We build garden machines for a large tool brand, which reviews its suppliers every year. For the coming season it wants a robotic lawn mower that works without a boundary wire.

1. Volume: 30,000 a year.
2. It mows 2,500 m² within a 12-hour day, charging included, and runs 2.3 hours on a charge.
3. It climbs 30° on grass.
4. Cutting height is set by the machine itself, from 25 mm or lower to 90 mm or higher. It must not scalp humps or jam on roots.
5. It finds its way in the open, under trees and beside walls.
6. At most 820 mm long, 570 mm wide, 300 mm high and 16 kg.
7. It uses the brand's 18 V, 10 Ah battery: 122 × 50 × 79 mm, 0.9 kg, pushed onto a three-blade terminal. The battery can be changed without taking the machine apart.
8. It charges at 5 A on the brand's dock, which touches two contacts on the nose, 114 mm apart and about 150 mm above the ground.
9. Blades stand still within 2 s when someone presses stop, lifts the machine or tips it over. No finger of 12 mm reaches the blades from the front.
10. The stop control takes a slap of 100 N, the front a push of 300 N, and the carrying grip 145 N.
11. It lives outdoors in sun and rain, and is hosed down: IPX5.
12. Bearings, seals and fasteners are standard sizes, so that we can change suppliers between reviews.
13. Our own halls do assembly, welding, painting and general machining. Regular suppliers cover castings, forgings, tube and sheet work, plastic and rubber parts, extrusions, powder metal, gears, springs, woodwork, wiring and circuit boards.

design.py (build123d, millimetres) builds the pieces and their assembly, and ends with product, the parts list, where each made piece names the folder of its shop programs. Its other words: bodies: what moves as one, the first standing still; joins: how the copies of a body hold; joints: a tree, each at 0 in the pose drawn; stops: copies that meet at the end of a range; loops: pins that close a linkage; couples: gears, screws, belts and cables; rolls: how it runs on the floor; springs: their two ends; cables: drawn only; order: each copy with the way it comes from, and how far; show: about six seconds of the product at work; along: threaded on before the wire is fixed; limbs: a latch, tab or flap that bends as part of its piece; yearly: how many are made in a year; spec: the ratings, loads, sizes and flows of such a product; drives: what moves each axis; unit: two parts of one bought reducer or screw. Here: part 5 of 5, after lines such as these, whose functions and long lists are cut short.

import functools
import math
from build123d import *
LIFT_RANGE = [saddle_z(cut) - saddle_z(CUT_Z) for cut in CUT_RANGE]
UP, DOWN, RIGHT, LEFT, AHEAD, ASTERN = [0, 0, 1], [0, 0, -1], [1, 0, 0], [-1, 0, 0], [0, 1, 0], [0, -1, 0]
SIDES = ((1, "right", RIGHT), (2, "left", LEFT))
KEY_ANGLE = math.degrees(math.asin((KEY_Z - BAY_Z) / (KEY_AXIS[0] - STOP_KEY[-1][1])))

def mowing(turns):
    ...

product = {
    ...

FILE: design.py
    "rolls": {"along": AHEAD, "wheels": [["right wheel", "Tread-1"], ["left wheel", "Tread-2"], ["rear wheel", "Rear tyre-1"]]},
    "drives": [*({"joint": f"{side} wheel", "by": [f"Wheel motor-{k}", f"Wheel motor shaft-{k}"], "rated": 6, "peak": 12, "speed": 228} for k, side, _ in SIDES),
               {"joint": "rear wheel", "by": ["Hub motor axle-1", "Hub motor shell-1"], "rated": 2, "peak": 4, "speed": 540},
               {"joint": "steer", "by": ["Steering motor-1", "Steering motor shaft-1"], "rated": 2, "peak": 4, "speed": 70},
               {"joint": "lift", "by": ["Lift motor-1", "Lift screw-1"], "rated": 150, "peak": 300, "speed": 2},
               *({"joint": f"{side} disc", "by": [f"Cutter motor-{k}", f"Cutter motor shaft-{k}"], "rated": 0.18, "peak": 0.24, "speed": 16800} for k, side, _ in SIDES)],
    "show": [{"move": {"lift": LIFT_RANGE[1], "float": 0}, "seconds": 1}, {"move": {"lift": 0.8 * LIFT_RANGE[0], **mowing(2)}, "seconds": 1.2},
             {"move": {"roll": 500, **mowing(10)}, "seconds": 2, "steady": True}, {"move": {"steer": 45, **mowing(12)}, "seconds": 0.8}, {"move": {"steer": -45, **mowing(14)}, "seconds": 1.4},
             {"move": {"steer": 0, "lift": 0, "stop key": KEY_ANGLE, **mowing(15)}, "seconds": 0.8}],
    "spec": {"size": [513, 741, 267], "grams": 14500, "volts": 18, "watts": 60, "ip": 5, "run_hours": 2.3,
             "loads": [{"on": "Grip bar-1", "newtons": 145, "way": UP}, {"on": "Stop key-1", "newtons": 100, "way": DOWN}, {"on": "Bumper-1", "newtons": 300, "way": ASTERN}]}}
